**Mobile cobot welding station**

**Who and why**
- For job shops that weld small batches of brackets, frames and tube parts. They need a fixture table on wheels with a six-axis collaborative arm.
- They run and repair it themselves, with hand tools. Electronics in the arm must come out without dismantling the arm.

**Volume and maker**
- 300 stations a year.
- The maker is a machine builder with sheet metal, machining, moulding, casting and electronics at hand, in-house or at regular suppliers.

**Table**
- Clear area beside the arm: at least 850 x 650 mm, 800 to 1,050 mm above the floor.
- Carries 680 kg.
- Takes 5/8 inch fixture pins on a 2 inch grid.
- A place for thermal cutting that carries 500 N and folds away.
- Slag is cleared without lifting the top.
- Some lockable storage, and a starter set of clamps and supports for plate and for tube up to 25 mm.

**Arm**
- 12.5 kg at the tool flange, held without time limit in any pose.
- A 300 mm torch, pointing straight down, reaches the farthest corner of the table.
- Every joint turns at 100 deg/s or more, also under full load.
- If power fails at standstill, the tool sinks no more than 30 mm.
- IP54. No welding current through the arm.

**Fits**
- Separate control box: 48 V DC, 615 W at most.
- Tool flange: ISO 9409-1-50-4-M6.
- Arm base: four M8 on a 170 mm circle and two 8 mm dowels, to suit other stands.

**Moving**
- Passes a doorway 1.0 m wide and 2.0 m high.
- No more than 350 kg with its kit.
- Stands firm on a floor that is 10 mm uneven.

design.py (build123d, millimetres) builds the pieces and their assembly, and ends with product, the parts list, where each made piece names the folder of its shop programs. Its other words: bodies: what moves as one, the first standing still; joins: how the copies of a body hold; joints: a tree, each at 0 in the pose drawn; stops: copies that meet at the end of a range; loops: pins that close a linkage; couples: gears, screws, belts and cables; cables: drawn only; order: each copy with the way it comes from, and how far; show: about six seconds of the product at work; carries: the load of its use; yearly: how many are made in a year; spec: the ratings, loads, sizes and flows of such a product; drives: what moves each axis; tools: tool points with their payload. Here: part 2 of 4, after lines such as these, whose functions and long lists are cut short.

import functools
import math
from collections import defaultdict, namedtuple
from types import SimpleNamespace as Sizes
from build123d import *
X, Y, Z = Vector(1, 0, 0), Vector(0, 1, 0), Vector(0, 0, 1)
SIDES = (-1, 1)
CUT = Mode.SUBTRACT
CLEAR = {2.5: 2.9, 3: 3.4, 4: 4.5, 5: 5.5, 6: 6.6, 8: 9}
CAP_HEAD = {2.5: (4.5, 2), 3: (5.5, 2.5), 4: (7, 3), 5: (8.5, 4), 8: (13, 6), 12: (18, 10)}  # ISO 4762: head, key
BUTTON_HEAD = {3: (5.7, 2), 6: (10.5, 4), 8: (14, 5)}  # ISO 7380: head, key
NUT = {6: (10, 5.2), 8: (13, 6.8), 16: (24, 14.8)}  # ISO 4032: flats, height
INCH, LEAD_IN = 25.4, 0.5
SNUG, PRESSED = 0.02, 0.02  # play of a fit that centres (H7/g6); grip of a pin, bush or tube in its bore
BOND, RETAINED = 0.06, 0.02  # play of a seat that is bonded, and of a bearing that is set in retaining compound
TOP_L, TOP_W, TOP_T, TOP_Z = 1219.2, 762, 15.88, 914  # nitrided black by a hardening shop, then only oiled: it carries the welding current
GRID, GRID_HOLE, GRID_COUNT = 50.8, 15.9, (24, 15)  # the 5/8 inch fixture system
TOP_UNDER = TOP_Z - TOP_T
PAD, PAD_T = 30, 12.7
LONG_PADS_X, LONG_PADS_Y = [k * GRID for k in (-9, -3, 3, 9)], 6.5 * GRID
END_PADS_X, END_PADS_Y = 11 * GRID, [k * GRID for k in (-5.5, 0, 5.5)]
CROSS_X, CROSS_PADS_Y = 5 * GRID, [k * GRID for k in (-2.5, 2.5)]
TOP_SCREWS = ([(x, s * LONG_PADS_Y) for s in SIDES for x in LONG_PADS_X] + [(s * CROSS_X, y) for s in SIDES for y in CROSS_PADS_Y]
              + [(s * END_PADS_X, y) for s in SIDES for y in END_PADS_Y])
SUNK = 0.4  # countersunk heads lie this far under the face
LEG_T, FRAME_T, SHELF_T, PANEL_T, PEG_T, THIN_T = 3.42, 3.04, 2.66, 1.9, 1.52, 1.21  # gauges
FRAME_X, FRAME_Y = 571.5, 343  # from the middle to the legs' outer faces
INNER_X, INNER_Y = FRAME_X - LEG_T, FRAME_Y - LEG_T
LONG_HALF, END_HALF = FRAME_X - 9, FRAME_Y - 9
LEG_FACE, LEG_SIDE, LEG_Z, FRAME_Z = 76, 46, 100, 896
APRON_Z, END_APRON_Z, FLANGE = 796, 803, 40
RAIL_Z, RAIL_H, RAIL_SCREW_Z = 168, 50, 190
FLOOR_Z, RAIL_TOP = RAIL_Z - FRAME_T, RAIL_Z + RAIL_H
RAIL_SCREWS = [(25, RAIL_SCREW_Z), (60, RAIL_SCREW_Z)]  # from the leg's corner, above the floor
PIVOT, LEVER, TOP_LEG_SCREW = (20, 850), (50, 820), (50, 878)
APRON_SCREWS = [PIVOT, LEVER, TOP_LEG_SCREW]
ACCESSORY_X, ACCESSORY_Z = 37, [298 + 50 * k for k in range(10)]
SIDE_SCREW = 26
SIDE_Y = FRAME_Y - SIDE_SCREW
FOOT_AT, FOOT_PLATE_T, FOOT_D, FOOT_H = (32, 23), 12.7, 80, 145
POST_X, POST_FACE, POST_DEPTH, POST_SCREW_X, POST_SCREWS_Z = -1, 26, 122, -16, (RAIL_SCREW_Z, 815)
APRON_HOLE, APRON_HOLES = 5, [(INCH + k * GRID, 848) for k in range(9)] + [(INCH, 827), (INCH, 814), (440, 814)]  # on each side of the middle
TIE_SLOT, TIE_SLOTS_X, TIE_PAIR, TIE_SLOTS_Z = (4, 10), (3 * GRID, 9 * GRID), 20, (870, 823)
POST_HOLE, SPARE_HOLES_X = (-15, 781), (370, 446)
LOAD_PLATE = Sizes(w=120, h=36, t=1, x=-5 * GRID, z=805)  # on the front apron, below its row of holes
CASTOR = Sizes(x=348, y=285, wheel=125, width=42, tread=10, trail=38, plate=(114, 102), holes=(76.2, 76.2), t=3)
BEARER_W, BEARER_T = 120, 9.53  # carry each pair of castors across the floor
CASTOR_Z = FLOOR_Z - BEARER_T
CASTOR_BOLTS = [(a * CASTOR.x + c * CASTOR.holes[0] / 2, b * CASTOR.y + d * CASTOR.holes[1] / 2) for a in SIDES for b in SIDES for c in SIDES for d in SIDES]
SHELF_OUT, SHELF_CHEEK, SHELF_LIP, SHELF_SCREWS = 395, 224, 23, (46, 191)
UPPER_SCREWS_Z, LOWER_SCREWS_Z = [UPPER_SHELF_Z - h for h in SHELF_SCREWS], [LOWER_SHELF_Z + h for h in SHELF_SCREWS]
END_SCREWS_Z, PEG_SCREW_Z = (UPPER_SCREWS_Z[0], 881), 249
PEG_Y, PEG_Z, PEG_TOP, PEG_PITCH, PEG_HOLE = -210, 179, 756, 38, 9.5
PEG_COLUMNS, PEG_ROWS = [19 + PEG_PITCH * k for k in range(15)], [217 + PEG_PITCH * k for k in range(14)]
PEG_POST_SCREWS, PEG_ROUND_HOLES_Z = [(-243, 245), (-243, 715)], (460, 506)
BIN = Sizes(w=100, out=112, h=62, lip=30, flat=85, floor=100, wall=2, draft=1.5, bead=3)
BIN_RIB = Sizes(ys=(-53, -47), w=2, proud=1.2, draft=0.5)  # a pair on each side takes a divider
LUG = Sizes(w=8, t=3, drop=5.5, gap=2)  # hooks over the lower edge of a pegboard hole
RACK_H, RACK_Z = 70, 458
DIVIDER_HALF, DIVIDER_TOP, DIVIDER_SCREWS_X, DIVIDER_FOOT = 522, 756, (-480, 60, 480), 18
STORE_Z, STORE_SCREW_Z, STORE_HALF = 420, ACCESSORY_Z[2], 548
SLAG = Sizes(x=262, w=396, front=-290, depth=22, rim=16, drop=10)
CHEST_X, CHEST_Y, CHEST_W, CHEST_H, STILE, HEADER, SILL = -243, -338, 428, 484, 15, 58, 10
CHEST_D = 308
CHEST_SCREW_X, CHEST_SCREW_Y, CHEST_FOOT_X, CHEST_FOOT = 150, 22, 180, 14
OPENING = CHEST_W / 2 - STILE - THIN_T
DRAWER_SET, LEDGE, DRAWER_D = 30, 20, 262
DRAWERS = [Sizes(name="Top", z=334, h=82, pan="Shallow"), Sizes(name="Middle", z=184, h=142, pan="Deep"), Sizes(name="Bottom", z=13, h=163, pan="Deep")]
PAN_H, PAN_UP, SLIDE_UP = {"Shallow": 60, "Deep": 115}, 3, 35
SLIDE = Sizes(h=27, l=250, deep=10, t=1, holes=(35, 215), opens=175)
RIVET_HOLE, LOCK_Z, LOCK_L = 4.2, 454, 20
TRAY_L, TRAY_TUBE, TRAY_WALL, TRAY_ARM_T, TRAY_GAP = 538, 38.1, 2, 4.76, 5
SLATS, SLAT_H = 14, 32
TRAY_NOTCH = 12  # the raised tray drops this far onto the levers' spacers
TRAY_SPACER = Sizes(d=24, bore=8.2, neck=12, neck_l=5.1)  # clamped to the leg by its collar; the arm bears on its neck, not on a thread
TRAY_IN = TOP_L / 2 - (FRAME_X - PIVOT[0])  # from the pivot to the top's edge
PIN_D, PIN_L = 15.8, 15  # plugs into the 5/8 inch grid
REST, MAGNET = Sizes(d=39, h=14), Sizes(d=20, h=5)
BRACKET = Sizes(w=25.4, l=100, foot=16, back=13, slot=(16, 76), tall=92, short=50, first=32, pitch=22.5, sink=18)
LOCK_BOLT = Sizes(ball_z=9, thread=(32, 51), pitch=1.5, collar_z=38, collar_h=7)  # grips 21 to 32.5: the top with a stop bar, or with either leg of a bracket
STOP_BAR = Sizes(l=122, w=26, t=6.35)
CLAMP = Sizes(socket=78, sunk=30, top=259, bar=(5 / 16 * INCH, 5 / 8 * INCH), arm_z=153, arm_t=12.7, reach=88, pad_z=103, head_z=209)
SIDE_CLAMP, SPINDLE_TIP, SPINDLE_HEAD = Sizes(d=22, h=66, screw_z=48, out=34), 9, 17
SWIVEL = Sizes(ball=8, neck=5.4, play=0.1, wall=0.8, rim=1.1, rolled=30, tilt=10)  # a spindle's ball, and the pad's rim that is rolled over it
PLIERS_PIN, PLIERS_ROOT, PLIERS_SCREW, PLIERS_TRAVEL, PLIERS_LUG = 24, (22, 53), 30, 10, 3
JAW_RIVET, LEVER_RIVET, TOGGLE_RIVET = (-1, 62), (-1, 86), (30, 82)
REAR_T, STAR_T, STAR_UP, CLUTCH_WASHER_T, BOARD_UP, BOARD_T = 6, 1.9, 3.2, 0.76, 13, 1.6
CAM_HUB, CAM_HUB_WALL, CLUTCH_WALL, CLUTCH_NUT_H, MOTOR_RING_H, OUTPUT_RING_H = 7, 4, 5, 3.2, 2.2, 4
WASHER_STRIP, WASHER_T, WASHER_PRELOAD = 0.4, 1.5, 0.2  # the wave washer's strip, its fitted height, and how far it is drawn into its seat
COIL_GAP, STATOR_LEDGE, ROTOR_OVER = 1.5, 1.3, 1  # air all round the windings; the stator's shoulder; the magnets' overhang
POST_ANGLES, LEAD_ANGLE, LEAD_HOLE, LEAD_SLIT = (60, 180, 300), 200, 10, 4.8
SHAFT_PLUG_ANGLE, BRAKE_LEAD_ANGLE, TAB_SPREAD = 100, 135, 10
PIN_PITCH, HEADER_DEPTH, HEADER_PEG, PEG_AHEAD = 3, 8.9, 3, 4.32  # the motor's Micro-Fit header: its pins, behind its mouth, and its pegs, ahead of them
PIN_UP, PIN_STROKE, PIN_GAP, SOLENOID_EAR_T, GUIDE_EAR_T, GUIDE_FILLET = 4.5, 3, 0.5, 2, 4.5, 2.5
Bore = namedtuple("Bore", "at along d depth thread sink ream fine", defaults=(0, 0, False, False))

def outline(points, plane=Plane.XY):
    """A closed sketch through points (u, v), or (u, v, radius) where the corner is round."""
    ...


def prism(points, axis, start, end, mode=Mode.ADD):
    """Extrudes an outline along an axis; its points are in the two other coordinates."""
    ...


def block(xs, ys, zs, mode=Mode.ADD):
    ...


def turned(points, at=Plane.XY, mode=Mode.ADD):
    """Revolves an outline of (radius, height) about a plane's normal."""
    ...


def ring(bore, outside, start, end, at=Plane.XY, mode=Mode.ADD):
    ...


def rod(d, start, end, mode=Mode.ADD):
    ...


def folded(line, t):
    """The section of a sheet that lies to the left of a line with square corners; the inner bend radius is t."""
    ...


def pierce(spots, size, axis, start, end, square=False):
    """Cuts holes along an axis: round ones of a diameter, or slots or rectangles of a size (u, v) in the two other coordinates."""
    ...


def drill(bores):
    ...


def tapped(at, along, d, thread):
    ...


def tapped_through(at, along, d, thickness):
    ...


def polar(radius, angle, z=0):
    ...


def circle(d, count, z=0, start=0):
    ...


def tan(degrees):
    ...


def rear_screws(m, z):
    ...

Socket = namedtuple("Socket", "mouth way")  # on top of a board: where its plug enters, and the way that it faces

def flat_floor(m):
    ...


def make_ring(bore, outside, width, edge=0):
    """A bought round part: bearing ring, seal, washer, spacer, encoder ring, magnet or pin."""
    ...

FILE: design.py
def make_wave_washer(m):
    """Three waves, drawn a little into the rear flange that they press on."""
    inner, outer, rise = m.ball[1] / 2 - 2.5, m.ball[1] / 2 - 0.2, WASHER_T + WASHER_PRELOAD - WASHER_STRIP
    lifts = {angle: rise * math.sin(math.radians(1.5 * angle)) ** 2 for angle in range(0, 121, 10)}
    with BuildPart() as washer:
        wave = loft([outline([(inner, z), (outer, z), (outer, z + WASHER_STRIP), (inner, z + WASHER_STRIP)], Plane.XZ.rotated((0, 0, angle))) for angle, z in lifts.items()], mode=Mode.PRIVATE)
        with PolarLocations(0, 3):
            add(wave)
    return washer.part


def make_stator(m):
    with BuildPart() as stack:
        with BuildSketch(Plane.XY.offset(m.stack_s)):
            Circle(m.motor.d / 2)
            Circle(m.motor.gap_d / 2, mode=CUT)
            with PolarLocations(m.motor.gap_d / 2, 18):
                Rectangle(2.4, 1.2, mode=CUT)
        extrude(amount=m.motor.stack)
        chamfer(stack.edges().filter_by(GeomType.CIRCLE).group_by(SortBy.RADIUS)[-1], 0.3)
    return stack.part


def make_windings(m):
    low, high = m.stack_s - m.motor.coil, m.stack_s + m.motor.stack + m.motor.coil
    bore, outside = m.motor.gap_d + 1, m.motor.d - 2 * (STATOR_LEDGE + COIL_GAP)
    with BuildPart() as coils:
        ring(bore, outside, low, m.stack_s)
        ring(bore, outside, high - m.motor.coil, high)
        with Locations((0, 0, low), (0, 0, high)), PolarLocations(m.lead_r, 18):
            Box(14, 1, m.motor.coil, mode=CUT)
    return coils.part


def make_rotor(m):
    outside = m.motor.gap_d - 1.2
    with BuildPart() as rotor:
        ring(m.motor.bore, outside, m.rotor_s, m.rotor_s + m.motor.stack + 2 * ROTOR_OVER)
        chamfer(rotor.edges().filter_by(GeomType.CIRCLE).group_by(SortBy.RADIUS)[0], LEAD_IN)
        with PolarLocations(outside / 2, 20):  # between the magnets
            Box(4, 0.5, 2 * m.rear_s, mode=CUT)
    return rotor.part


def solenoid_screws(b, z=0):
    """A brake's parts are drawn from the deck, under the tip of the pin."""
    return [Vector(s * (b.w / 2 + 3), b.guide + b.l / 2, z) for s in SIDES]


def guide_screws(b, z=0):
    return [Vector(s * (b.pin + GUIDE_FILLET + b.screw), b.guide / 2, z) for s in SIDES]


def brake_place(m):
    return Vector(0, m.star + PIN_GAP, m.deck_s)


def rear_flange_holes(m):
    return ([Bore(p, -Z, CLEAR[m.rear_screw], REAR_T + 1) for p in rear_screws(m, m.deck_s)] + [Bore(polar(m.lead_r, LEAD_ANGLE, m.deck_s), -Z, LEAD_HOLE, m.deck_s - m.rear_ball_s + 1)]
            + [tapped_through(polar(m.post_r, angle, m.deck_s), -Z, 3, REAR_T) for angle in POST_ANGLES]
            + [tapped_through(brake_place(m) + p, -Z, 2.5, REAR_T) for p in solenoid_screws(m.brake)]
            + [tapped_through(brake_place(m) + p, -Z, m.brake.screw, m.deck_s - m.rear_ball_s) for p in guide_screws(m.brake)])


def coil_room(m):
    """The two diameters of the rear flange's recess for the windings."""
    return m.ball[1] + 5, m.motor.d - 2 * STATOR_LEDGE


def rear_blank(m):
    r, seat, floor, pilot = m.post_r + 5, (m.ball[1] + SNUG) / 2, m.rear_ball_s + m.ball[2] + WASHER_T, (m.motor.d + BOND - SNUG) / 2
    with BuildPart() as blank:
        turned([(seat + 0.3, m.rear_ball_s), (pilot, m.rear_ball_s), (pilot, m.rear_s), (r, m.rear_s), (r, m.deck_s - LEAD_IN),
                (r - LEAD_IN, m.deck_s), (seat - 2, m.deck_s), (seat - 2, floor), (seat, floor), (seat, m.rear_ball_s + 0.3)])
    return blank.part


def make_rear_flange(m):
    with BuildPart() as flange:
        add(rear_blank(m))
        ring(*coil_room(m), m.rear_ball_s, m.rear_s, mode=CUT)
        block((m.sleeve, m.r), (-m.r, m.r), (m.rear_ball_s, m.deck_s), CUT)  # the bus leads pass this flat
        with BuildSketch(Plane.XY.offset(m.rear_ball_s)), PolarLocations(m.lead_r, 1, LEAD_ANGLE):  # the motor's leads slip in here, with their plugs on
            Rectangle(m.r, LEAD_SLIT, align=(Align.MIN, Align.CENTER))
        extrude(amount=m.deck_s - m.rear_ball_s, mode=CUT)
        drill(rear_flange_holes(m))
    return flange.part


def make_lead_bush():
    r = LEAD_HOLE / 2
    with BuildPart() as bush:
        turned([(r - 1, -REAR_T + 0.5), (r - 0.3, -REAR_T + 0.5), (r, 1 - REAR_T), (r, 0), (r + 1, 0), (r + 1, 0.8), (r - 1, 0.8, 0.5)])
    return bush.part


def make_brake_star(m):
    with BuildPart() as star:
        with BuildSketch():
            Circle(m.star - 3.5)
            with PolarLocations(m.star - 3, 6):
                Rectangle(5.6, 4)
            Circle(m.journal / 2 + 0.15, mode=CUT)
        extrude(amount=STAR_T)
    return star.part


def make_clutch_washer(m):
    """One lies on each side of the star and turns with the shaft's flat, so that neither spring nor nut is rubbed."""
    with BuildPart() as washer:
        with BuildSketch() as bore:
            Circle(m.journal / 2 + 0.05)
            with Locations((flat_floor(m) + 0.05, 0)):
                Rectangle(m.journal, m.journal, align=(Align.MIN, Align.CENTER), mode=CUT)
        ring(0, m.disc.d + 1, 0, CLUTCH_WASHER_T)
        extrude(bore.sketch, CLUTCH_WASHER_T, mode=CUT)
    return washer.part


def make_disc_spring(m):
    """Drawn as squeezed between the rotor shaft's shoulder and the first clutch washer."""
    d = m.disc
    with BuildPart() as spring:
        turned([(d.bore / 2, 0), (d.bore / 2 + 0.5, 0), (d.d / 2, d.fitted - d.t), (d.d / 2, d.fitted), (d.d / 2 - 0.5, d.fitted), (d.bore / 2, d.t)])
    return spring.part


def clutch_nut_holes(m):
    return [Bore(p, Z, 2, CLUTCH_NUT_H + 1) for p in circle(m.journal + CLUTCH_WALL, 2)]  # for a pin spanner


def make_clutch_nut(m):
    """Set until the star slips at the joint size's slip torque."""
    with BuildPart() as nut:
        ring(m.journal, m.journal + 2 * CLUTCH_WALL, 0, CLUTCH_NUT_H)
        drill(clutch_nut_holes(m))
    return nut.part


def make_output_ring(m):
    """Set to its read head on a feeler gauge; comes off by its set screw when the board is changed."""
    with BuildPart() as encoder:
        add(make_ring(m.tube.d + SNUG, m.encoder, OUTPUT_RING_H, 0.3))
        rod(2.5, (0, 0, OUTPUT_RING_H / 2), (m.encoder, 0, OUTPUT_RING_H / 2), CUT)
    return encoder.part


def guide_holes(b):
    return [Bore(Z * PIN_UP, Y, b.pin + 0.03, b.guide + 1, ream=True)] + [Bore(p, Z, CLEAR[b.screw], GUIDE_EAR_T + 1) for p in guide_screws(b)]


def guide_line(b):
    end = guide_screws(b)[1].X + b.screw + 0.5
    side = [(end, 0), (end, GUIDE_EAR_T), (b.pin, GUIDE_EAR_T, GUIDE_FILLET), (b.pin, 2 * PIN_UP)]
    return side + [(-x, *rest) for x, *rest in side[::-1]]


def make_brake_guide(b):
    """Takes the star's blow and side load off the solenoid."""
    with BuildPart() as guide:
        prism(guide_line(b), "y", 0, b.guide)
        drill(guide_holes(b))
    return guide.part


def make_solenoid(b):
    middle = b.guide + b.l / 2
    with BuildPart() as frame:
        block((-b.w / 2, b.w / 2), (b.guide, b.guide + b.l), (0, 2 * PIN_UP))
        block((-b.w / 2 - 5.5, b.w / 2 + 5.5), (middle - 3, middle + 3), (0, SOLENOID_EAR_T))
        pierce(solenoid_screws(b), CLEAR[2.5], "z", 0, SOLENOID_EAR_T)
        pierce([(0, PIN_UP)], b.plunger + 0.2, "y", b.guide, b.guide + b.l - 2)
    return frame.part


def make_brake_pin(b):
    """Drawn pulled in; without power its spring pushes it between the star's teeth."""
    with BuildPart() as pin:
        rod(b.pin, (0, 0, PIN_UP), (0, b.guide, PIN_UP))
        rod(b.plunger, (0, b.guide, PIN_UP), (0, b.guide + b.l - 2, PIN_UP))
    return pin.part


def brake_lead_r(m):
    return m.post_r - 1.5


def board_plugs(m):
    """The sockets of a joint's board, all on its cap side. Those of motor, thermistor and brake face the notches that their leads rise through."""
    def beside(radius, angle, turn, distance):
        return Socket(polar(radius, angle) + polar(distance, angle + turn), -polar(1, angle + turn))

    return Sizes(shaft=Socket(polar(m.encoder / 2 + 13, SHAFT_PLUG_ANGLE), -polar(1, SHAFT_PLUG_ANGLE)), branch=Socket(X * (m.sleeve - 9), X),
                 motor=beside(m.lead_r, LEAD_ANGLE, 102, 10 + 3 * m.motor.pins), thermistor=beside(m.lead_r, LEAD_ANGLE, -105, 10), brake=beside(brake_lead_r(m), BRAKE_LEAD_ANGLE, 105, 8))


def bus_tab(socket, side):
    """The blade for plus (-1) or minus (1) beside a bus socket."""
    return socket.mouth - socket.way * 3 - Z.cross(socket.way) * side * TAB_SPREAD


def board_notches(m):
    """Inner radius, angle and width."""
    return [(m.lead_r - PIN_PITCH * m.motor.pins - 2, LEAD_ANGLE, 12), (brake_lead_r(m) - 2, BRAKE_LEAD_ANGLE, 5)]


def board_outline(m):
    with BuildSketch() as shape:
        Circle(m.post_r + 5)
        with Locations((m.sleeve, 0)):
            Rectangle(m.r, m.d, align=(Align.MIN, Align.CENTER), mode=CUT)
        for radius, angle, width in board_notches(m):
            with PolarLocations(radius, 1, angle):
                RectangleRounded(m.r, width, 2, align=(Align.MIN, Align.CENTER), mode=CUT)
    return shape.sketch


def make_board(m):
    mouth, way = board_plugs(m).motor
    pegs = [s * (1.5 * PIN_PITCH * m.motor.pins - 3.65) for s in SIDES] if m.motor.pins > 1 else [0]  # of the motor's header
    with BuildPart() as board:
        extrude(board_outline(m), BOARD_T)
        ring(0, m.shaft_bore + 1, 0, BOARD_T, mode=CUT)
        pierce([polar(m.post_r, angle) for angle in POST_ANGLES], 3.2, "z", 0, BOARD_T)
        pierce([mouth - way * (HEADER_DEPTH - PEG_AHEAD) + Z.cross(way) * aside for aside in pegs], HEADER_PEG, "z", 0, BOARD_T)
    return board.part


def make_standoff(length):
    with BuildPart() as post:
        with BuildSketch():
            RegularPolygon(2.75, 6, major_radius=False)
        extrude(amount=length)
        ring(0, 3, -5, 0)
        ring(0, 3, length - min(length - 0.6, 7), length, mode=CUT)
    return post.part


# ================================================================ standard fasteners
def shank_and_key(d, length, head, key, top):
    turned([(0, -length), (0.4 * d, -length), (d / 2, 0.1 * d - length), *head, (0, top)])
    prism([tuple(p)[:2] for p in circle(key / math.cos(math.pi / 6), 6)], "z", top - 0.4 * d, top, CUT)


def make_cap_screw(d, length):
    head, key = CAP_HEAD[d]
    with BuildPart() as screw:
        shank_and_key(d, length, [(d / 2, 0), (head / 2, 0), (head / 2, d)], key, d)
    return screw.part


def make_button_screw(d, length):
    head, key = BUTTON_HEAD[d]
    with BuildPart() as screw:
        shank_and_key(d, length, [(d / 2, 0), (head / 2, 0), (head / 2, 0.1 * d), (0.4 * head, 0.36 * d), (0.23 * head, 0.55 * d)], key, 0.55 * d)
    return screw.part


def make_countersunk_screw(d, length):
    with BuildPart() as screw:
        shank_and_key(d, length, [(d / 2, -0.62 * d), (1.12 * d, 0)], {4: 2.5, 5: 3, 8: 5}[d], 0)
    return screw.part


def make_set_screw(d, length):
    with BuildPart() as screw:
        shank_and_key(d, length, [(d / 2, 0)], d / 2, 0)
    return screw.part


def make_nut(d, flats=None, height=None):
    with BuildPart() as nut:
        with BuildSketch():
            RegularPolygon((flats or NUT[d][0]) / 2, 6, major_radius=False)
            Circle(d / 2, mode=CUT)
        extrude(amount=height or NUT[d][1])
    return nut.part


def make_lock_nut():
    with BuildPart() as nut:
        add(make_nut(8))
        turned([(4, NUT[8][1]), (6.1, NUT[8][1]), (5.2, 9.2), (4, 9.2)])
    return nut.part


def make_rivet():
    grip = SLIDE.t + THIN_T
    with BuildPart() as rivet:
        turned([(0, 2.4), (2.2, 1.8), (3.5, 0), (2, 0), (2, -grip), (3.5, -grip), (2.2, -grip - 1.8), (0, -grip - 2.4)])
    return rivet.part


# ================================================================ cart: top and frame
def grid_holes():
    columns, rows = GRID_COUNT
    return [((i - (columns - 1) / 2) * GRID, (j - (rows - 1) / 2) * GRID) for j in range(rows) for i in range(columns)]


TOP_SINK, GRID_CHAMFER = 2.24 * 8 + 2 * SUNK, 0.6


def make_top():
    with BuildPart() as top:
        block((-TOP_L / 2, TOP_L / 2), (-TOP_W / 2, TOP_W / 2), (-TOP_T, 0))
        with Locations(*grid_holes()):
            CounterSinkHole(GRID_HOLE / 2, GRID_HOLE / 2 + GRID_CHAMFER, TOP_T, 90)
        with Locations(*TOP_SCREWS):
            CounterSinkHole(CLEAR[8] / 2, TOP_SINK / 2, TOP_T, 90)
    return top.part


PAD_HOLES = [tapped_through((0, 0, PAD_T), -Z, 8, PAD_T)]


def make_top_pad():
    with BuildPart() as pad:
        block((-PAD / 2, PAD / 2), (-PAD / 2, PAD / 2), (0, PAD_T))
        drill(PAD_HOLES)
    return pad.part


def from_corners(spots):
    return [(s * (FRAME_X - x), z) for s in SIDES for x, z in spots]


def pad_notches(places, axis):
    pierce([(u, TOP_UNDER) for u in places], (PAD + 0.2, 2 * PAD_T), axis, -10, 10, square=True)


# Frame pieces keep their height above the floor as z.
def make_leg(hand):
    """hand 1: front right and rear left; -1: the other two."""
    with BuildPart() as leg:
        prism([(hand * x, *rest) for x, *rest in folded([(-LEG_FACE, 0), (0, 0), (0, LEG_SIDE)], LEG_T)], "z", LEG_Z, FRAME_Z)
        pierce([(-hand * x, z) for x, z in RAIL_SCREWS + APRON_SCREWS], CLEAR[8], "y", 0, LEG_T)
        pierce([(-hand * ACCESSORY_X, z) for z in ACCESSORY_Z], CLEAR[6], "y", 0, LEG_T)
        pierce([(SIDE_SCREW, z) for z in {PEG_SCREW_Z, *LOWER_SCREWS_Z, *UPPER_SCREWS_Z, *END_SCREWS_Z}], CLEAR[8], "x", -LEG_T, LEG_T)
    return leg.part


FOOT_PLATE_HOLES = [tapped_through((0, 0, FOOT_PLATE_T), -Z, 16, FOOT_PLATE_T)]


def make_foot_plate():
    a, b = FOOT_AT[0] - LEG_T, LEG_T - FOOT_AT[1]
    far, back = FOOT_AT[0] - LEG_FACE, LEG_SIDE - FOOT_AT[1]
    with BuildPart() as plate:
        prism([(far, b), (a, b, 5), (a, back), (far, back, 3)], "z", 0, FOOT_PLATE_T)
        drill(FOOT_PLATE_HOLES)
    return plate.part


def make_long_apron():
    with BuildPart() as apron:
        prism(folded([(0, FRAME_Z), (0, APRON_Z), (FLANGE, APRON_Z)], FRAME_T), "x", -LONG_HALF, LONG_HALF)
        pad_notches(LONG_PADS_X, "y")
        pierce(from_corners(APRON_SCREWS) + [(s * 100, POST_SCREWS_Z[1]) for s in SIDES], CLEAR[8], "y", 0, FRAME_T)
        pierce([(s * x, z) for s in SIDES for x, z in APRON_HOLES], APRON_HOLE, "y", 0, FRAME_T)
        pierce([(s * x + k * TIE_PAIR / 2, TIE_SLOTS_Z[0]) for s in SIDES for x in TIE_SLOTS_X for k in SIDES] + [(0, z) for z in TIE_SLOTS_Z], TIE_SLOT, "y", 0, FRAME_T)
    return apron.part


def make_cross_apron(end):
    """The end aprons, and the two cross members"""
    half = END_HALF if end else INNER_Y - FRAME_T
    with BuildPart() as apron:
        prism(folded([(0, FRAME_Z), (0, END_APRON_Z), (22, END_APRON_Z)], FRAME_T), "y", -half, half)
        pad_notches(END_PADS_Y if end else CROSS_PADS_Y, "x")
        if end:
            pierce([(s * SIDE_Y, z) for s in SIDES for z in END_SCREWS_Z], CLEAR[8], "x", 0, FRAME_T)
    return apron.part


def make_rail(long):
    half = LONG_HALF if long else INNER_Y - FLANGE
    with BuildPart() as rail:
        prism(folded([(FLANGE, RAIL_TOP), (0, RAIL_TOP), (0, RAIL_Z), (FLANGE, RAIL_Z)], FRAME_T), "x", -half, half)
        if long:
            pierce(from_corners(RAIL_SCREWS) + [(x, RAIL_SCREW_Z) for x in (POST_SCREW_X, INCH)], CLEAR[8], "y", 0, FRAME_T)
            pierce([(x, y + INNER_Y) for x, y in CASTOR_BOLTS if y + INNER_Y < FLANGE], CLEAR[8], "z", RAIL_Z, RAIL_Z + FRAME_T)
            pierce([(x, CHEST_Y + CHEST_SCREW_Y + INNER_Y) for x in (CHEST_X - CHEST_SCREW_X, CHEST_X + CHEST_SCREW_X, *SPARE_HOLES_X)], CLEAR[8], "z", RAIL_TOP - FRAME_T, RAIL_TOP)
    return rail.part


def make_floor():
    with BuildPart() as floor:
        with BuildSketch():
            RectangleRounded(2 * LONG_HALF, 2 * INNER_Y - 2, 4)
        extrude(amount=FRAME_T)
        pierce(CASTOR_BOLTS + [(CHEST_X + s * CHEST_FOOT_X, CHEST_Y + CHEST_D + CHEST_FOOT) for s in SIDES], CLEAR[8], "z", 0, FRAME_T)
        pierce([(x, DIVIDER_FOOT) for x in DIVIDER_SCREWS_X], CLEAR[6], "z", 0, FRAME_T)
    return floor.part


def make_bearer():
    with BuildPart() as bearer:
        with BuildSketch():
            RectangleRounded(BEARER_W, 2 * INNER_Y - 2, 4)
        extrude(amount=BEARER_T)
        pierce([(x - CASTOR.x, y) for x, y in CASTOR_BOLTS if x > 0], 10, "z", 0, BEARER_T)
    return bearer.part


def make_centre_post():
    """Its head and foot reach behind the webs of apron and rail."""
    with BuildPart() as post:
        prism(folded([(-POST_FACE, 0), (0, 0), (0, POST_DEPTH)], PANEL_T), "z", RAIL_Z + 7, APRON_Z - 0.5)
        block((-POST_FACE, 0), (0, FLANGE), (RAIL_TOP - 7, RAIL_TOP + 0.5), CUT)
        pierce([(POST_SCREW_X - POST_X, RAIL_SCREW_Z)], CLEAR[8], "y", 0, PANEL_T)
        pierce([POST_HOLE], CLEAR[6], "y", 0, PANEL_T)
        pierce([(y + INNER_Y - FRAME_T, z) for y, z in PEG_POST_SCREWS] + [(20, z) for z in ACCESSORY_Z], CLEAR[6], "x", -PANEL_T, 0)
        prism([(FLANGE + 2, APRON_Z - 1), (POST_DEPTH, APRON_Z - 1), (FLANGE + 22, 836), (FRAME_T, 836), (FRAME_T, 806), (FLANGE + 2, 806)], "x", -PANEL_T, 0)
    return post.part


def make_post_head():
    with BuildPart() as head:
        block((-115, 115), (0, FRAME_T), (803, 840))
        pierce([(s * 100, POST_SCREWS_Z[1]) for s in SIDES], CLEAR[8], "y", 0, FRAME_T)
    return head.part


def make_load_plate():
    half, h = LOAD_PLATE.w / 2, LOAD_PLATE.h
    with BuildPart() as plate:
        prism([(-half, 0, 3), (half, 0, 3), (half, h, 3), (-half, h, 3)], "y", -LOAD_PLATE.t, 0)
    return plate.part


def make_side_shelf():
    """Drawn as the lower shelf; the upper one is turned over."""
    t, out = SHELF_T, SHELF_OUT
    with BuildPart() as shelf:
        prism(folded([(-FRAME_Y, SHELF_CHEEK), (-FRAME_Y, 0), (FRAME_Y, 0), (FRAME_Y, SHELF_CHEEK)], t), "x", 2 * t, out - 2 * t)
        prism([(42, SHELF_CHEEK), (out - 2 * t, SHELF_LIP), (out, SHELF_CHEEK)], "y", -FRAME_Y, FRAME_Y, CUT)
        prism(folded([(2 * t, 0), (out, 0), (out, SHELF_LIP)], t), "y", 2 * t - FRAME_Y, FRAME_Y - 2 * t)
        for s in SIDES:
            prism([(x, s * y, *r) for x, y, *r in folded([(20, FRAME_Y), (0, FRAME_Y), (0, FRAME_Y - LEG_SIDE)], t)], "z", 26, SHELF_CHEEK)
            block((0, 3 * t), sorted((s * FRAME_Y, s * (FRAME_Y - t))), (23, 26), CUT)  # bend relief
        pierce([(s * SIDE_Y, z) for s in SIDES for z in SHELF_SCREWS], CLEAR[8], "x", 0, t)
    return shelf.part


def make_clamp_rack():
    with BuildPart() as rack:
        prism(folded([(0, RACK_Z + RACK_H), (0, RACK_Z), (22, RACK_Z)], FRAME_T), "y", -END_HALF, END_HALF)
        pierce([(s * SIDE_Y, LOWER_SCREWS_Z[1]) for s in SIDES], CLEAR[8], "x", 0, FRAME_T)
        pierce([(0, RACK_Z + RACK_H)], (580, 60), "x", 0, FRAME_T, square=True)
        pierce([(60 * k, RACK_Z + RACK_H - 30) for k in range(-4, 5)], (12, 28), "x", 0, FRAME_T)
    return rack.part


def make_divider():
    with BuildPart() as divider:
        prism(folded([(20, DIVIDER_TOP), (0, DIVIDER_TOP), (0, RAIL_Z), (30, RAIL_Z)], PEG_T), "x", -DIVIDER_HALF, DIVIDER_HALF)
        pierce([(x, DIVIDER_FOOT) for x in DIVIDER_SCREWS_X], CLEAR[6], "z", RAIL_Z, RAIL_Z + PEG_T)
        pierce([(x, STORE_SCREW_Z) for x in DIVIDER_SCREWS_X], CLEAR[6], "y", 0, PEG_T)
        pierce([(x, z) for x in (-300, 140) for z in (260, 690)], (130, 60), "y", 0, PEG_T)  # for mains leads and the arm's cable
        pierce([(100 * k, 600) for k in range(-4, 2)], (60, 12), "y", 0, PEG_T)
    return divider.part


def make_storage_shelf():
    with BuildPart() as shelf:
        prism(folded([(INNER_Y, STORE_Z - 34), (INNER_Y, STORE_Z), (PEG_T, STORE_Z), (PEG_T, STORE_Z - 34)], PEG_T), "x", -STORE_HALF, STORE_HALF)
        pierce([(x, STORE_SCREW_Z) for x in DIVIDER_SCREWS_X], CLEAR[6], "y", 0, 5)
        pierce(from_corners([(ACCESSORY_X, STORE_SCREW_Z)]), CLEAR[6], "y", INNER_Y - 5, INNER_Y)
        pierce([(k * GRID, y) for k in range(-9, 10) for y in (240, 290)], 16.5, "z", STORE_Z - 5, STORE_Z)
    return shelf.part


def make_slag_tray():
    """Hangs by its rims, whose underside is z = 0; the tall back is its handle and its stop"""
    t, half, low = THIN_T, SLAG.w / 2, -SLAG.depth
    with BuildPart() as tray:
        prism(folded([(-half - SLAG.rim, 0), (-half, 0), (-half, low), (half, low), (half, 0), (half + SLAG.rim, 0)], t), "y", SLAG.front + 2 * t, INNER_Y - t)
        prism(folded([(SLAG.front, -2), (SLAG.front, low), (INNER_Y + t, low), (INNER_Y + t, 23)], t), "x", 2 * t - half, half - 2 * t)
    return tray.part


def make_slag_runner():
    with BuildPart() as runner:
        prism(folded([(2, -SLAG.drop), (SLAG.rim + 3, -SLAG.drop), (SLAG.rim + 3, -THIN_T), (SLAG.rim + 18, -THIN_T)], THIN_T), "y", 12 - INNER_Y, INNER_Y - 12)
    return runner.part


# ================================================================ pegboard, bins and hooks
def make_pegboard():
    t, back = PEG_T, PEG_Y + PEG_T
    with BuildPart() as board:
        prism(folded([(INNER_X, -END_HALF), (INNER_X, back), (POST_X, back), (POST_X, PEG_Y - 52)], t), "z", PEG_Z + 2 * t, PEG_TOP)
        block((INNER_X - 5, INNER_X), (-END_HALF, -280), (PEG_Z, RAIL_TOP + 2), CUT)
        block((LONG_HALF - FLANGE - 2, INNER_X), (-END_HALF, back), (PEG_Z, RAIL_TOP + 2), CUT)  # clears the end rail
        prism(folded([(PEG_Y - 52, PEG_Z), (back, PEG_Z), (back, PEG_Z + 20)], t), "x", POST_X + 2 * t, LONG_HALF - FLANGE - 2)
        pierce(PEG_POST_SCREWS, CLEAR[6], "x", POST_X, POST_X + t)
        pierce([(-SIDE_Y, z) for z in (PEG_SCREW_Z, *LOWER_SCREWS_Z, UPPER_SCREWS_Z[1])], CLEAR[8], "x", INNER_X - t, INNER_X)
        pierce([(x, z) for x in PEG_COLUMNS for z in PEG_ROWS if x < 500 or z > 240], (PEG_HOLE, PEG_HOLE), "y", PEG_Y, back, square=True)
        pierce([(PEG_COLUMNS[1], z) for z in PEG_ROUND_HOLES_Z], CLEAR[8], "y", PEG_Y, back)
    return board.part


def bin_rim():
    """The rim as seen from the side, carried on past the bin."""
    return [(-BIN.out - 60, -BIN.lip), (6 - BIN.out, -BIN.lip), (-BIN.flat, 0), (60, 0)]


def bin_body(inset=0):
    lean = BIN.h * tan(BIN.draft)
    hopper = (BIN.out - BIN.floor) * BIN.h / (BIN.h - BIN.lip)
    with BuildPart() as body:
        loft([outline([(-w, -front), (w, -front), (w, -back), (-w, -back)], Plane.XY.offset(z)) for w, front, back, z in
              ((BIN.w / 2 - lean - inset, BIN.floor - inset, lean + inset, inset - BIN.h), (BIN.w / 2 - inset, BIN.floor + hopper - inset, inset, 0))])
        fillet(body.edges().filter_by(lambda e: e.center().Z < -1), 4 - inset)
    return body.part


def bin_outside():
    half, back = LUG.w / 2, LUG.gap + LUG.t
    with BuildPart() as box:
        add(bin_body())
        for x in (-PEG_PITCH, PEG_PITCH):
            prism([(-1, 0), (back, 0), (back - 0.3, -LUG.t - LUG.drop), (LUG.gap + 0.3, -LUG.t - LUG.drop), (LUG.gap, -LUG.t), (-1, -LUG.t)], "x", x - half, x + half)
        lip, knee = bin_rim()[1:3]
        for s in SIDES:  # bead along each side's rim
            prism([lip, knee, (-5, 0), (-5.1, -BIN.wall), (knee[0] + 1, -BIN.wall), (lip[0] + 2.5, lip[1])], "x", *sorted((s * (BIN.w / 2 - 1.5), s * (BIN.w / 2 + BIN.bead))))
        prism([*bin_rim(), (60, 20), (-BIN.out - 60, 20)], "x", -BIN.w, BIN.w, CUT)
    return box.part


def bin_inside():
    foot = BIN.w / 2 - BIN.h * tan(BIN.draft) - BIN.wall - BIN_RIB.proud
    with BuildPart() as room:
        add(bin_body(BIN.wall))
        with BuildSketch(Plane.XY.offset(-BIN.h)), Locations([(s * BIN.w / 2, y) for s in SIDES for y in BIN_RIB.ys]):
            Rectangle(BIN.w - 2 * foot, BIN_RIB.w)
        extrude(amount=BIN.h + 1, taper=BIN_RIB.draft, mode=CUT)
    return room.part


def make_bin():
    with BuildPart() as box:
        add(bin_outside())
        add(bin_inside(), mode=CUT)
    return box.part

def make_hook(prongs):
    half, low = (11, -36) if prongs == 1 else (27, -28)
    with BuildPart() as hook:
        prism([(-half, low, 6), (half, low, 6), (half, 20, 6), (-half, 20, 6)], "y", -1.5, 0)
        prism([(-1, 1.5), (LUG.gap + 1.5, 1.5), (LUG.gap + 1.5, -LUG.drop), (LUG.gap, -LUG.drop), (LUG.gap, 0), (-1, 0)], "x", -LUG.w / 2, LUG.w / 2)
        pierce([(0, 14), (0, low + 10)], 6, "y", -1.5, 0)
        if prongs > 1:
            rod(3.8, (-17, -2.5, 6), (17, -2.5, 6))
        for x in (0,) if prongs == 1 else (-17, 17):
            rod(4, (x, -1.4, 6), (x, -80, 15))
            with Locations((x, -80, 16)):
                Sphere(3.6)
    return hook.part


# ================================================================ drawer chest, drawn from the middle of its lower front edge
def slide_rivets(z):
    return [(DRAWER_SET + 4 + y, z) for y in SLIDE.holes]


def make_chest_side():
    t, half = THIN_T, (CHEST_D - THIN_T) / 2
    with BuildPart() as side:
        prism(folded([(STILE, half), (0, half), (0, -half), (STILE, -half)], t), "z", t, CHEST_H - t)
        pierce([(s * half, z) for s in SIDES for z in (0, CHEST_H)], (8, 6), "x", 0, STILE, square=True)
    return side.part


def make_chest_liner():
    with BuildPart() as liner:
        block((0, THIN_T), (THIN_T, CHEST_D), (3, CHEST_H - 3))
        pierce([spot for d in DRAWERS for spot in slide_rivets(d.z + SLIDE_UP)], RIVET_HOLE, "x", 0, THIN_T)
    return liner.part


def make_chest_top():
    with BuildPart() as top:
        prism(folded([(CHEST_D, CHEST_H), (0, CHEST_H), (0, CHEST_H - HEADER)], THIN_T), "x", -CHEST_W / 2, CHEST_W / 2)
        with BuildSketch(Plane.XZ):  # cam lock 19 with flats of 16
            with Locations((0, LOCK_Z)):
                Circle(9.65)
                Rectangle(16.3, 20, mode=Mode.INTERSECT)
        extrude(amount=-THIN_T, mode=CUT)
    return top.part


def make_chest_bottom():
    with BuildPart() as bottom:
        prism(folded([(0, SILL), (0, 0), (CHEST_D, 0)], THIN_T), "x", -CHEST_W / 2, CHEST_W / 2)
        pierce([(s * CHEST_SCREW_X, CHEST_SCREW_Y) for s in SIDES], CLEAR[8], "z", 0, THIN_T)
    return bottom.part


def make_chest_back():
    with BuildPart() as back:
        prism(folded([(0, CHEST_H), (0, -RAIL_H), (CHEST_FOOT + 11, -RAIL_H)], THIN_T), "x", -CHEST_W / 2, CHEST_W / 2)
        pierce([(s * CHEST_FOOT_X, CHEST_FOOT) for s in SIDES], CLEAR[8], "z", -RAIL_H, THIN_T - RAIL_H)
    return back.part


def make_drawer_pan(kind):
    t, half, front, top = THIN_T, OPENING - SLIDE.deep, DRAWER_SET + THIN_T, PAN_UP + PAN_H[kind]
    with BuildPart() as pan:
        prism(folded([(-half, top), (-half, PAN_UP), (half, PAN_UP), (half, top)], t), "y", front + 2 * t, front + DRAWER_D - 2 * t)
        prism(folded([(front, top), (front, PAN_UP), (front + DRAWER_D, PAN_UP), (front + DRAWER_D, top)], t), "x", 2 * t - half, half - 2 * t)
        pierce(slide_rivets(SLIDE_UP), RIVET_HOLE, "x", -half, half)
    return pan.part


def make_drawer_front(drawer):
    with BuildPart() as front:
        prism(folded([(DRAWER_SET + THIN_T, 0), (DRAWER_SET + THIN_T, drawer.h), (DRAWER_SET - LEDGE - 4, drawer.h)], THIN_T), "x", 2 - OPENING, OPENING - 2)
        if drawer is DRAWERS[0]:
            pierce([(0, LOCK_L + 2)], (56, 4), "z", drawer.h - 2, drawer.h)  # takes the lock's cam
    return front.part


PULL_SECTION = [(-4, -8), (3, -8), (3, -THIN_T), (0, -THIN_T), (0, 0), (3, 0), (3, 1.5), (-4, 1.5)]


def make_drawer_pull():
    with BuildPart() as pull:
        prism(PULL_SECTION, "x", 2 - OPENING, OPENING - 2)
    return pull.part


def make_slide_rail(outer):
    """Half of a ball slide: x from the cabinet wall to the drawer, y to the back."""
    t, half, deep = SLIDE.t, SLIDE.h / 2, SLIDE.deep
    fixed = [(0, half), (deep - 1, half), (deep - 1, half - 2.4), (7, half - 2.4), (5.8, half - 3.6), (4.6, half - 2.4), (t, half - 2.4)]
    moving = [(deep, half - 2.5), (7, half - 2.5), (5.8, half - 3.7), (4.6, half - 2.5), (3, half - 2.5), (3, half - 4.7), (deep - t, half - 4.7)]
    upper = fixed if outer else moving
    with BuildPart() as rail:
        prism(upper + [(x, -z) for x, z in upper[::-1]], "y", 0, SLIDE.l - (0 if outer else t))
        if outer:
            block((0, deep - 2), (SLIDE.l - t, SLIDE.l), (2 - half, half - 2))
        pierce([(y, 0) for y in SLIDE.holes], RIVET_HOLE, "x", 0, deep)
    return rail.part


def make_lock_barrel():
    with BuildPart() as barrel:
        ring(13.1, 19, -LOCK_L, 0)
        block((-8, 8), (-10, 10), (-LOCK_L, 0), Mode.INTERSECT)
        turned([(6.55, 0), (11.5, 0), (11.5, 4), (10, 6), (6.55, 6)])
    return barrel.part


def make_lock_plug():
    with BuildPart() as plug:
        ring(0, 13, -LOCK_L - 1, 6)
        ring(0, 15.5, -LOCK_L - 1, -LOCK_L)
        prism([(-8, -8, 4), (45, -8, 7), (45, 8, 7), (-8, 8, 4)], "z", -LOCK_L - 3, -LOCK_L - 1)
        block((-0.8, 0.8), (-4, 4), (-8, 6), CUT)
    return plug.part


# ================================================================ cutting tray, drawn from its pivot
def make_tray_arm():
    """Raised, it rests with a notch on the lever's spacer; lifted out of the notch, it swings down along the arc slot."""
    top, tip = TOP_Z - TRAY_TUBE - PIVOT[1], -TRAY_IN - TRAY_L
    lever = Vector(LEVER[0] - PIVOT[0], LEVER[1] - PIVOT[1])
    centre = lever.normalized() * TRAY_NOTCH
    with BuildPart() as arm:
        with BuildSketch():
            with BuildLine():
                fan = CenterArc(centre, lever.length + 13, 204, 127)
                Polyline(fan @ 1, (8, top), (tip, top), (tip, top - 12), (tip + 40, (fan @ 0).Y), fan @ 0)
            make_face()
            with BuildLine(mode=Mode.PRIVATE):
                swing = CenterArc(centre, lever.length, 225, 90)
            SlotArc(swing, TRAY_SPACER.neck + 0.6, mode=CUT)
            with Locations(centre / 2, lever + centre / 2):
                SlotCenterToCenter(TRAY_NOTCH, TRAY_SPACER.neck + 0.3, rotation=-45, mode=CUT)
        extrude(amount=TRAY_ARM_T)
    return arm.part


def make_tray_spacer():
    bore, r, neck, end = TRAY_SPACER.bore / 2, TRAY_SPACER.d / 2, TRAY_SPACER.neck / 2, TRAY_GAP + TRAY_SPACER.neck_l
    with BuildPart() as spacer:
        turned([(bore, 0), (r, 0), (r, TRAY_GAP), (neck, TRAY_GAP), (neck, end - 0.3), (neck - 0.3, end), (bore, end)])
    return spacer.part


def make_tray_tube():
    """Its ends stay open, and are deburred by hand before coating."""
    with BuildPart() as tube:
        with BuildSketch(Plane.XZ):
            RectangleRounded(TRAY_TUBE, TRAY_TUBE, 3)
            RectangleRounded(TRAY_TUBE - 2 * TRAY_WALL, TRAY_TUBE - 2 * TRAY_WALL, 3 - TRAY_WALL, mode=CUT)
        extrude(amount=TOP_W / 2, both=True)
    return tube.part


def make_slat():
    with BuildPart() as slat:
        block((0, TRAY_L - 2 * TRAY_TUBE), (-FRAME_T / 2, FRAME_T / 2), (-SLAT_H, 0))
    return slat.part


def make_clamping_lever():
    with BuildPart() as lever:
        turned([(0, -25), (4, -25), (4, 0), (9, 0), (9, 8), (12, 8), (11, 33, 3), (0, 33)])
        prism([(0, 16), (0, 31), (92, 50, 3), (94, 41, 3)], "y", -6, 6)
        ring(9, 11, 31, 36, mode=CUT)  # round the release screw
        prism([tuple(p)[:2] for p in circle(4.6, 6)], "z", 30, 36, CUT)
    return lever.part


# ================================================================ castors and feet
AXLE_AT = Vector(-CASTOR.trail, 0, CASTOR.wheel / 2 - CASTOR_Z)


def make_castor_plate():
    with BuildPart() as plate:
        with BuildSketch():
            RectangleRounded(*CASTOR.plate, 8)
            with GridLocations(*CASTOR.holes, 2, 2):
                Circle(CLEAR[8] / 2, mode=CUT)
        extrude(amount=-CASTOR.t)
        turned([(0, -1), (32, -1), (32, -12), (8, -12), (8, -18.1), (13, -18.1), (13, -21), (0, -21)])
    return plate.part


def make_castor_fork():
    x, z, half = AXLE_AT.X, AXLE_AT.Z, CASTOR.width / 2 + 3.1
    with BuildPart() as fork:
        prism([(34, -15), (34, -30), (x + 12, z - 14, 8), (x - 16, z - 14, 8), (x - 16, -35), (-100, -27), (-100, -15)], "y", -half - CASTOR.t, half + CASTOR.t)
        block((-101, 31), (-half, half), (z - 20, -18), CUT)
        ring(0, 66, -15, -12.05)
        ring(0, 16.1, -19, -12, mode=CUT)
        rod(12, (x, -half - 1, z), (x, half + 1, z))
        for s in SIDES:
            prism([(x + p.X, z + p.Y) for p in circle(19, 6)], "y", *sorted((s * (half + 1), s * (half + 7))))
        prism([(-92, -20), (-124, -29), (-125, -32), (-92, -23)], "y", -half - 1, half + 1)  # brake pedal
    return fork.part


def make_castor_wheel(tread):
    r, half, rim = CASTOR.wheel / 2, CASTOR.width / 2, CASTOR.wheel / 2 - CASTOR.tread
    side = [(rim, half), (r, half, 6)] if tread else [(6.05, half + 3), (16, half + 3), (20, 10), (rim - 9, 10), (rim - 6, half), (rim, half)]
    with BuildPart() as wheel:
        turned(side + [(u, -v, *rest) for u, v, *rest in side[::-1]], Plane(AXLE_AT, X, Y))
    return wheel.part


def make_levelling_foot():
    with BuildPart() as foot:
        turned([(0, 0), (FOOT_D / 2, 0), (FOOT_D / 2, 7, 2), (16, 22), (8, 22), (8, FOOT_H), (0, FOOT_H)])
        prism([tuple(p)[:2] for p in circle(27.5, 6)], "z", 22, 31)
    return foot.part


# ================================================================ clamp kit, drawn from the table's face
PIN_LINE = [(0, -PIN_L), (PIN_D / 2 - 1, -PIN_L), (PIN_D / 2, 1 - PIN_L), (PIN_D / 2, 0)]


def make_stop(d, height):
    with BuildPart() as stop:
        turned([*PIN_LINE, (d / 2, 0), (d / 2, height - 1), (d / 2 - 1, height), (0, height)])
    return stop.part


SPACER_HOLES = [tapped((0, 0, 33), -Z, 10, 14)]


def make_block_spacer():
    with BuildPart() as spacer:
        turned([*PIN_LINE, (9.5, 0), (9.5, 23), (18, 23), (18, 32), (17, 33), (0, 33)])
        drill(SPACER_HOLES)
    return spacer.part


def v_blank(v):
    with BuildPart() as blank:
        turned([*PIN_LINE, (v.d / 2, 0), (v.d / 2, v.h), (0, v.h)])
        if v.hole:
            ring(0, v.hole, v.h - v.groove - 5, v.h, mode=CUT)
    return blank.part


def make_v_block(v):
    with BuildPart() as part:
        add(v_blank(v))
        prism([(-v.groove - 1, v.h + 1), (0, v.h - v.groove), (v.groove + 1, v.h + 1)], "y", -v.d, v.d, CUT)
    return part.part


def make_magnetic_rest():
    with BuildPart() as rest:
        turned([*PIN_LINE, (REST.d / 2, 0), (REST.d / 2, REST.h - 1), (REST.d / 2 - 1, REST.h), (0, REST.h)])
        ring(0, MAGNET.d + 0.2, REST.h - MAGNET.h, REST.h, mode=CUT)
    return rest.part


def make_lock_bolt():
    head = LOCK_BOLT.thread[1]
    with BuildPart() as bolt:
        turned([(0, 0), (PIN_D / 2, 0), (PIN_D / 2, 26), (7, 27), (PIN_D / 2, 28), (PIN_D / 2, head), (11.5, head), (11.5, 61), (10, 63), (0, 63)])
        with Locations(*circle(14, 3, LOCK_BOLT.ball_z, 30)):
            Sphere(2.5)
        prism([tuple(p)[:2] for p in circle(7, 6)], "z", 58, 63, CUT)
    return bolt.part


def make_stop_bar():
    b = STOP_BAR
    with BuildPart() as bar:
        prism([(-b.w / 2, 0, 12), (b.w / 2, 0, 12), (b.w / 2, b.l, 2), (-b.w / 2, b.l, 2)], "z", 0, b.t)
        pierce([(0, 14)], 16, "z", 0, b.t)
        pierce([(0, 72)], (16, 84), "z", 0, b.t)
    return bar.part


def bracket_holes(height):
    count = 1 + int((height - 12 - BRACKET.first) // BRACKET.pitch)
    return [Bore((0, -BRACKET.back, BRACKET.first + k * BRACKET.pitch), Y, 16, BRACKET.back + 1, sink=BRACKET.sink) for k in range(count)]


def bracket_line(height):
    b = BRACKET
    return [(0, 0), (0, height), (-b.back, height), (-b.back, b.foot, 6.5), (-b.l, b.foot), (-b.l, 0)]


BRACKET_SLOT_Y = -(BRACKET.l + BRACKET.back + 2) / 2


def make_angle_bracket(height):
    with BuildPart() as bracket:
        prism(bracket_line(height), "x", -BRACKET.w / 2, BRACKET.w / 2)
        pierce([(0, BRACKET_SLOT_Y)], BRACKET.slot, "z", 0, height)
        drill(bracket_holes(height))
    return bracket.part


CLAMP_SOCKET_HOLES = [Bore((0, 0, CLAMP.socket), -Z, 18, CLAMP.sunk)]


def make_clamp_socket():
    with BuildPart() as socket:
        turned([*PIN_LINE, (9, 0), (9, 28), (12, 28), (12, CLAMP.socket), (0, CLAMP.socket)])
        drill(CLAMP_SOCKET_HOLES)
    return socket.part


def make_clamp_post():
    with BuildPart() as post:
        with BuildSketch(Plane.XY.offset(CLAMP.socket - CLAMP.sunk)):
            Rectangle(*CLAMP.bar)
        extrude(amount=CLAMP.top - CLAMP.socket + CLAMP.sunk)
    return post.part


CLAMP_ARM_HOLES = [tapped_through((0, -CLAMP.reach, CLAMP.arm_t), -Z, 10, CLAMP.arm_t)]
CLAMP_EYE = tuple(round(side + 0.3, 1) for side in CLAMP.bar)


def make_clamp_arm():
    side = [(11, 17, 5), (11, -16, 5), (7, -26, 5), (7, 16 - CLAMP.reach, 5), (11, 9 - CLAMP.reach, 5), (11, -11 - CLAMP.reach, 9)]
    with BuildPart() as arm:
        prism(side + [(-x, y, r) for x, y, r in side[::-1]], "z", 0, CLAMP.arm_t)
        pierce([(0, 0)], CLAMP_EYE, "z", 0, CLAMP.arm_t, square=True)
        drill(CLAMP_ARM_HOLES)
    return arm.part


SPINDLE_L, SIDE_SPINDLE_L = CLAMP.head_z - CLAMP.pad_z - 4, 78


def spindle_holes(length):
    return [Bore((6, 0, length - 8), -X, 4.97, 13, ream=True)]


def spindle_line(length):
    """From the shoulder behind the ball: thread, relief and head."""
    head = length - SPINDLE_HEAD
    return [(4, SPINDLE_TIP), (5, SPINDLE_TIP + 1), (5, head - 4), (4, head - 4), (4, head), (6, head), (6, length - 1), (5, length)]


def spindle_blank(length):
    r, neck = SWIVEL.ball / 2, SWIVEL.neck / 2
    with BuildPart() as blank:
        turned([(0, r), (neck, r), (neck, SPINDLE_TIP, 1), *spindle_line(length), (0, length)])
        with Locations(Z * r):
            Sphere(r)
        fillet(blank.edges().filter_by(GeomType.CIRCLE).filter_by(lambda e: abs(e.radius - neck) < 0.01).sort_by(Axis.Z)[0], 1)
    return blank.part


def make_spindle(length):
    with BuildPart() as spindle:
        add(spindle_blank(length))
        drill(spindle_holes(length))
    return spindle.part


def make_clamp_pad(rolled=SWIVEL.rolled):
    """Its rim is rolled over the spindle's ball after fitting, so that it swivels, and stands still on the work."""
    bore = (SWIVEL.ball + SWIVEL.play) / 2
    knee, lip = SWIVEL.ball / 2 + bore * tan(SWIVEL.rolled / 2), polar(SWIVEL.rim, 90 + rolled)
    with BuildPart() as pad:
        turned([(0, -4), (11, -4), (11, -1), (bore + SWIVEL.wall, 3.5), (bore + SWIVEL.wall, knee), (bore + SWIVEL.wall + lip.X, knee + lip.Y), (bore + lip.X, knee + lip.Y),
                (bore, knee), (bore, 0), (0, 0)])
    return pad.part


def make_tommy_knob():
    with BuildPart() as knob:
        Sphere(4)
        ring(0, 5 - PRESSED, -4, 1.5, mode=CUT)
    return knob.part


def handle_plane(p):
    """At the end of the pliers' fixed handle, with z along it."""
    return Plane((0, *p.end), X, Vector(0, *p.end) - Vector(0, *PLIERS_ROOT))


def toggle_heel(p, backed_off=0):
    """Where the toggle bears on the tip of the adjusting screw."""
    return tuple(handle_plane(p).offset(backed_off - PLIERS_SCREW - 3).origin)[1:]


def pliers_rivet(at):
    rod(4, (-7, *at), (7, *at))
    for s in SIDES:
        rod(8, (s * 7, *at), (s * 8.5, *at))


def make_pliers(p):
    """The frame and fixed handle of the plug-in locking pliers, which are drawn locked, with the toggle just past centre."""
    handle = handle_plane(p)
    with BuildPart() as frame:
        block((-11, 11), (-14, 28), (PLIERS_PIN, 46))
        prism([(-12, 44), (28, 44), (28, 62), (10, 72, 4), (-12, 72, 6)], "x", -7, 7)
        rod(13, (0, *PLIERS_ROOT), handle.origin)
        block((-4.6, 4.6), (-14, 16), (51, 73), CUT)
        extrude(outline([(-2.1, -9), (2.1, -9), (2.1, 3.05), (-2.1, 3.05)], handle.offset(-PLIERS_SCREW)), 36, dir=-handle.z_dir, mode=CUT)
        ring(0, 8, -PLIERS_SCREW, 0, handle, CUT)
        with BuildSketch(Plane.YZ):  # the grooves in which the toggle's lugs follow the screw
            SlotCenterPoint(toggle_heel(p, PLIERS_TRAVEL / 2), toggle_heel(p), PLIERS_LUG + 0.1)
        extrude(amount=5.1, both=True, mode=CUT)
        pliers_rivet(JAW_RIVET)
    return frame.part


def make_pliers_jaw(p):
    with BuildPart() as jaw:
        prism([(-8, 55, 5), (6, 55, 5), (6, 92), (2, 100), (-26, 116, 8), (-p.reach - 3, 113, 14), (-p.reach - 5, 76), (5 - p.reach, 76), (9 - p.reach, 99, 6), (-28, 99, 4), (-8, 76)], "x", -4.5, 4.5)
        turned([(0, 59), (12, 59), (12, 63), (6, 68), (6, 79), (0, 79)], Plane((0, -p.reach, 0)))  # its pad swivels
        pierce([JAW_RIVET, LEVER_RIVET], 4.1, "x", -5, 5)
    return jaw.part


def make_pliers_lever(p):
    y, z = p.end
    with BuildPart() as lever:
        prism([(-8, 80, 4), (24, 76), (36, 76, 8), (y / 2, z + 4, 20), (y - 12, z + 10, 4), (y - 12, z + 21, 4), (y / 2 - 4, z + 15, 20), (24, 93), (-8, 93, 4)], "x", -7, 7)
        block((-4.6, 4.6), (-9, 20), (70, 100), CUT)
        block((-2.1, 2.1), (24, 56), (70, 88), CUT)
        pliers_rivet(LEVER_RIVET)
        pliers_rivet(TOGGLE_RIVET)
    return lever.part


def make_pliers_toggle(p):
    eye, heel = Vector(TOGGLE_RIVET), Vector(toggle_heel(p))
    with BuildPart() as toggle:
        with BuildSketch(Plane.YZ):
            SlotCenterPoint((eye + heel) / 2, heel, 6)
            with Locations(eye):
                Circle(4.5)
                Circle(2.05, mode=CUT)
        extrude(amount=2, both=True)
        rod(PLIERS_LUG, (-5, *toggle_heel(p)), (5, *toggle_heel(p)))
    return toggle.part


def make_pliers_crank():
    with BuildPart() as crank:
        turned([(0, -PLIERS_SCREW), (4, -PLIERS_SCREW), (4, 5), (6, 5), (6, 16), (0, 16)])
        with BuildLine():
            path = FilletPolyline((0, 0, 10), (0, -24, 17), (0, -25, 42), radius=6)
        with BuildSketch(Plane(path @ 0, z_dir=path % 0)):
            Circle(2.5)
        sweep()
    return crank.part


SIDE_CLAMP_HOLES = [tapped_through((0, SIDE_CLAMP.d / 2, SIDE_CLAMP.screw_z), -Y, 10, SIDE_CLAMP.d)]


def make_side_clamp_body():
    with BuildPart() as body:
        add(make_stop(SIDE_CLAMP.d, SIDE_CLAMP.h))
        drill(SIDE_CLAMP_HOLES)
    return body.part


# ================================================================ things that lie on the shelves
def make_laptop():
    with BuildPart() as laptop:
        prism([(0, 0), (208, 0, 3), (208, 10, 3), (6, 12), (-92, 200), (-98, 197)], "y", -152, 152)
        pierce([(28 + 18 * i, 19 * j) for i in range(6) for j in range(-7, 8)], (15, 16), "z", 10, 14, square=True)
        block((138, 200), (-55, 55), (9.4, 14), CUT)
    return laptop.part


def make_hammer_head():
    with BuildPart() as head:
        prism([(-11, -42), (11, -42), (11, 12), (-2, 58), (-5, 58), (-11, 12)], "z", 0, 24)
    return head.part


def make_hammer_handle():
    with BuildPart() as handle:
        turned([(0, 11), (9, 11), (12, 150), (12, 272, 4), (0, 272)], Plane((0, 0, 12), Z, X))
    return handle.part


def make_rule():
    with BuildPart() as rule:
        block((0, 300), (-13, 13), (0, 2))
    return rule.part


DRILL_R, DRILL_GRIP = 29, 18


def make_drill_body():
    with BuildPart() as body:
        turned([(0, -62), (DRILL_R, -62, 10), (DRILL_R, 30), (22, 52), (0, 52)], Plane((0, 0, DRILL_R), Z, Y))
        rod(2 * DRILL_GRIP, (0, 0, DRILL_R), (125, 0, DRILL_R))
        block((30, 52), (10, 28), (DRILL_R - 7, DRILL_R + 7))
        prism([(-8, -28, 2), (8, -28, 2), (8, 20, 2), (-8, 20, 2)], "z", DRILL_R, 2 * DRILL_R + 0.5)  # side plate
        pierce([(p.X, DRILL_R + p.Y) for p in circle(22, 6)] + [(0, DRILL_R)], 8, "y", -62, -60)  # vent
    return body.part


def make_drill_chuck():
    with BuildPart() as chuck:
        turned([(0, 52), (23, 52), (23, 72), (19, 74), (19, 100), (11, 112), (0, 112)], Plane((0, 0, DRILL_R), Z, Y))
    return chuck.part


def make_drill_battery():
    with BuildPart() as battery:
        block((125, 178), (-42, 58), (0, 66))
        fillet(battery.edges(), 8)
        prism([(140, -30, 6), (168, -30, 6), (168, 46, 6), (140, 46, 6)], "z", 66, 67)  # side plate
    return battery.part


WELDER = Sizes(l=312, w=150, h=248, band=86, panel=(76, 55), panel_z=178, knob_z=166, catch_z=(115, 148))


def welder_side(grow=0):
    half = WELDER.l / 2 + grow
    return [(-half, 0, 28), (half, 0, 28), (half, WELDER.h + grow, 36), (-half + 22, WELDER.h + grow, 36)]


def make_power_source():
    front = WELDER.l / 2
    with BuildPart() as case:
        prism(welder_side(), "y", -WELDER.w / 2, WELDER.w / 2)
        fillet(case.edges().filter_by(Axis.Y, reverse=True), 12)
        pierce([(18 * j, 55 + 12 * k) for j in range(-2, 3) for k in range(8)], (12, 6), "x", front - 4, front, square=True)
        pierce([(0, WELDER.panel_z)], WELDER.panel, "x", front - 14, front, square=True)
        for s in SIDES:  # knobs, sockets and catches
            rod(16, (front - 15, s * 22, WELDER.knob_z), (front - 1, s * 22, WELDER.knob_z))
            rod(22, (front - 5, s * 34, 36), (front + 9, s * 34, 36))
            for xs in ((front - 32, front - 10), (14 - front, 32 - front)):
                block(xs, sorted((s * (WELDER.w / 2 - 10), s * (WELDER.w / 2 + 2))), WELDER.catch_z)
    return case.part


def make_power_source_top():
    top = WELDER.h
    with BuildPart() as cover:
        prism(welder_side(4), "y", -WELDER.band / 2, WELDER.band / 2)
        block((-200, 200), (-99, 99), (-9, top - 40), CUT)
        prism(welder_side(), "y", -99, 99, CUT)
        prism([(-98, top + 2), (-76, top + 50, 14), (72, top + 50, 14), (98, top + 2), (72, top + 2), (60, top + 32, 6), (-62, top + 32, 6), (-74, top + 2)], "y", -15, 15)
    return cover.part


def make_power_source_panel():
    with BuildPart() as panel:
        prism([(-122, 38, 12), (122, 38, 12), (106, 200, 16), (-106, 200, 16)], "y", -4, 0)
        pierce([(80, 54 + 13 * k) for k in range(9)], (56, 4), "y", -4, -2, square=True)
        prism([(-4, 100), (-16, 100, 6), (-16, 150, 6), (-4, 150), (-4, 145), (-11, 145, 2), (-11, 105, 2), (-4, 105)], "x", -106, -100)  # pull
    return panel.part


# ================================================================ where each copy goes, what holds it, and in which order
# All screws, plain nuts, ring nuts and clutch nuts go in with medium thread locker.
places, bodies, fasteners = defaultdict(list), defaultdict(list, cart=[]), {}
joins, joints, stops, loops, couples, drives, cables, order = [], [], [], [], [], [], [], []


def put(piece, place=Location(), body="cart"):
    places[piece].append(place)
    bodies[body].append(f"{piece}-{len(places[piece])}")
    return bodies[body][-1]


def join(how, first, *others):
    joins.extend([first, other, how] for other in others)


def step(copies, way, travel=60):
    return {"put": [copies] if isinstance(copies, str) else list(copies), "from": way, "travel": travel}


def group(name, steps):
    order.append({"group": name, "steps": steps})
    return "@" + name


def facing(at, way):
    return Plane(at, z_dir=way).location


def spot(frame, *at):
    return (frame * Pos(Vector(*at))).position


def heading(frame, way=Z):
    return spot(frame, way) - frame.position
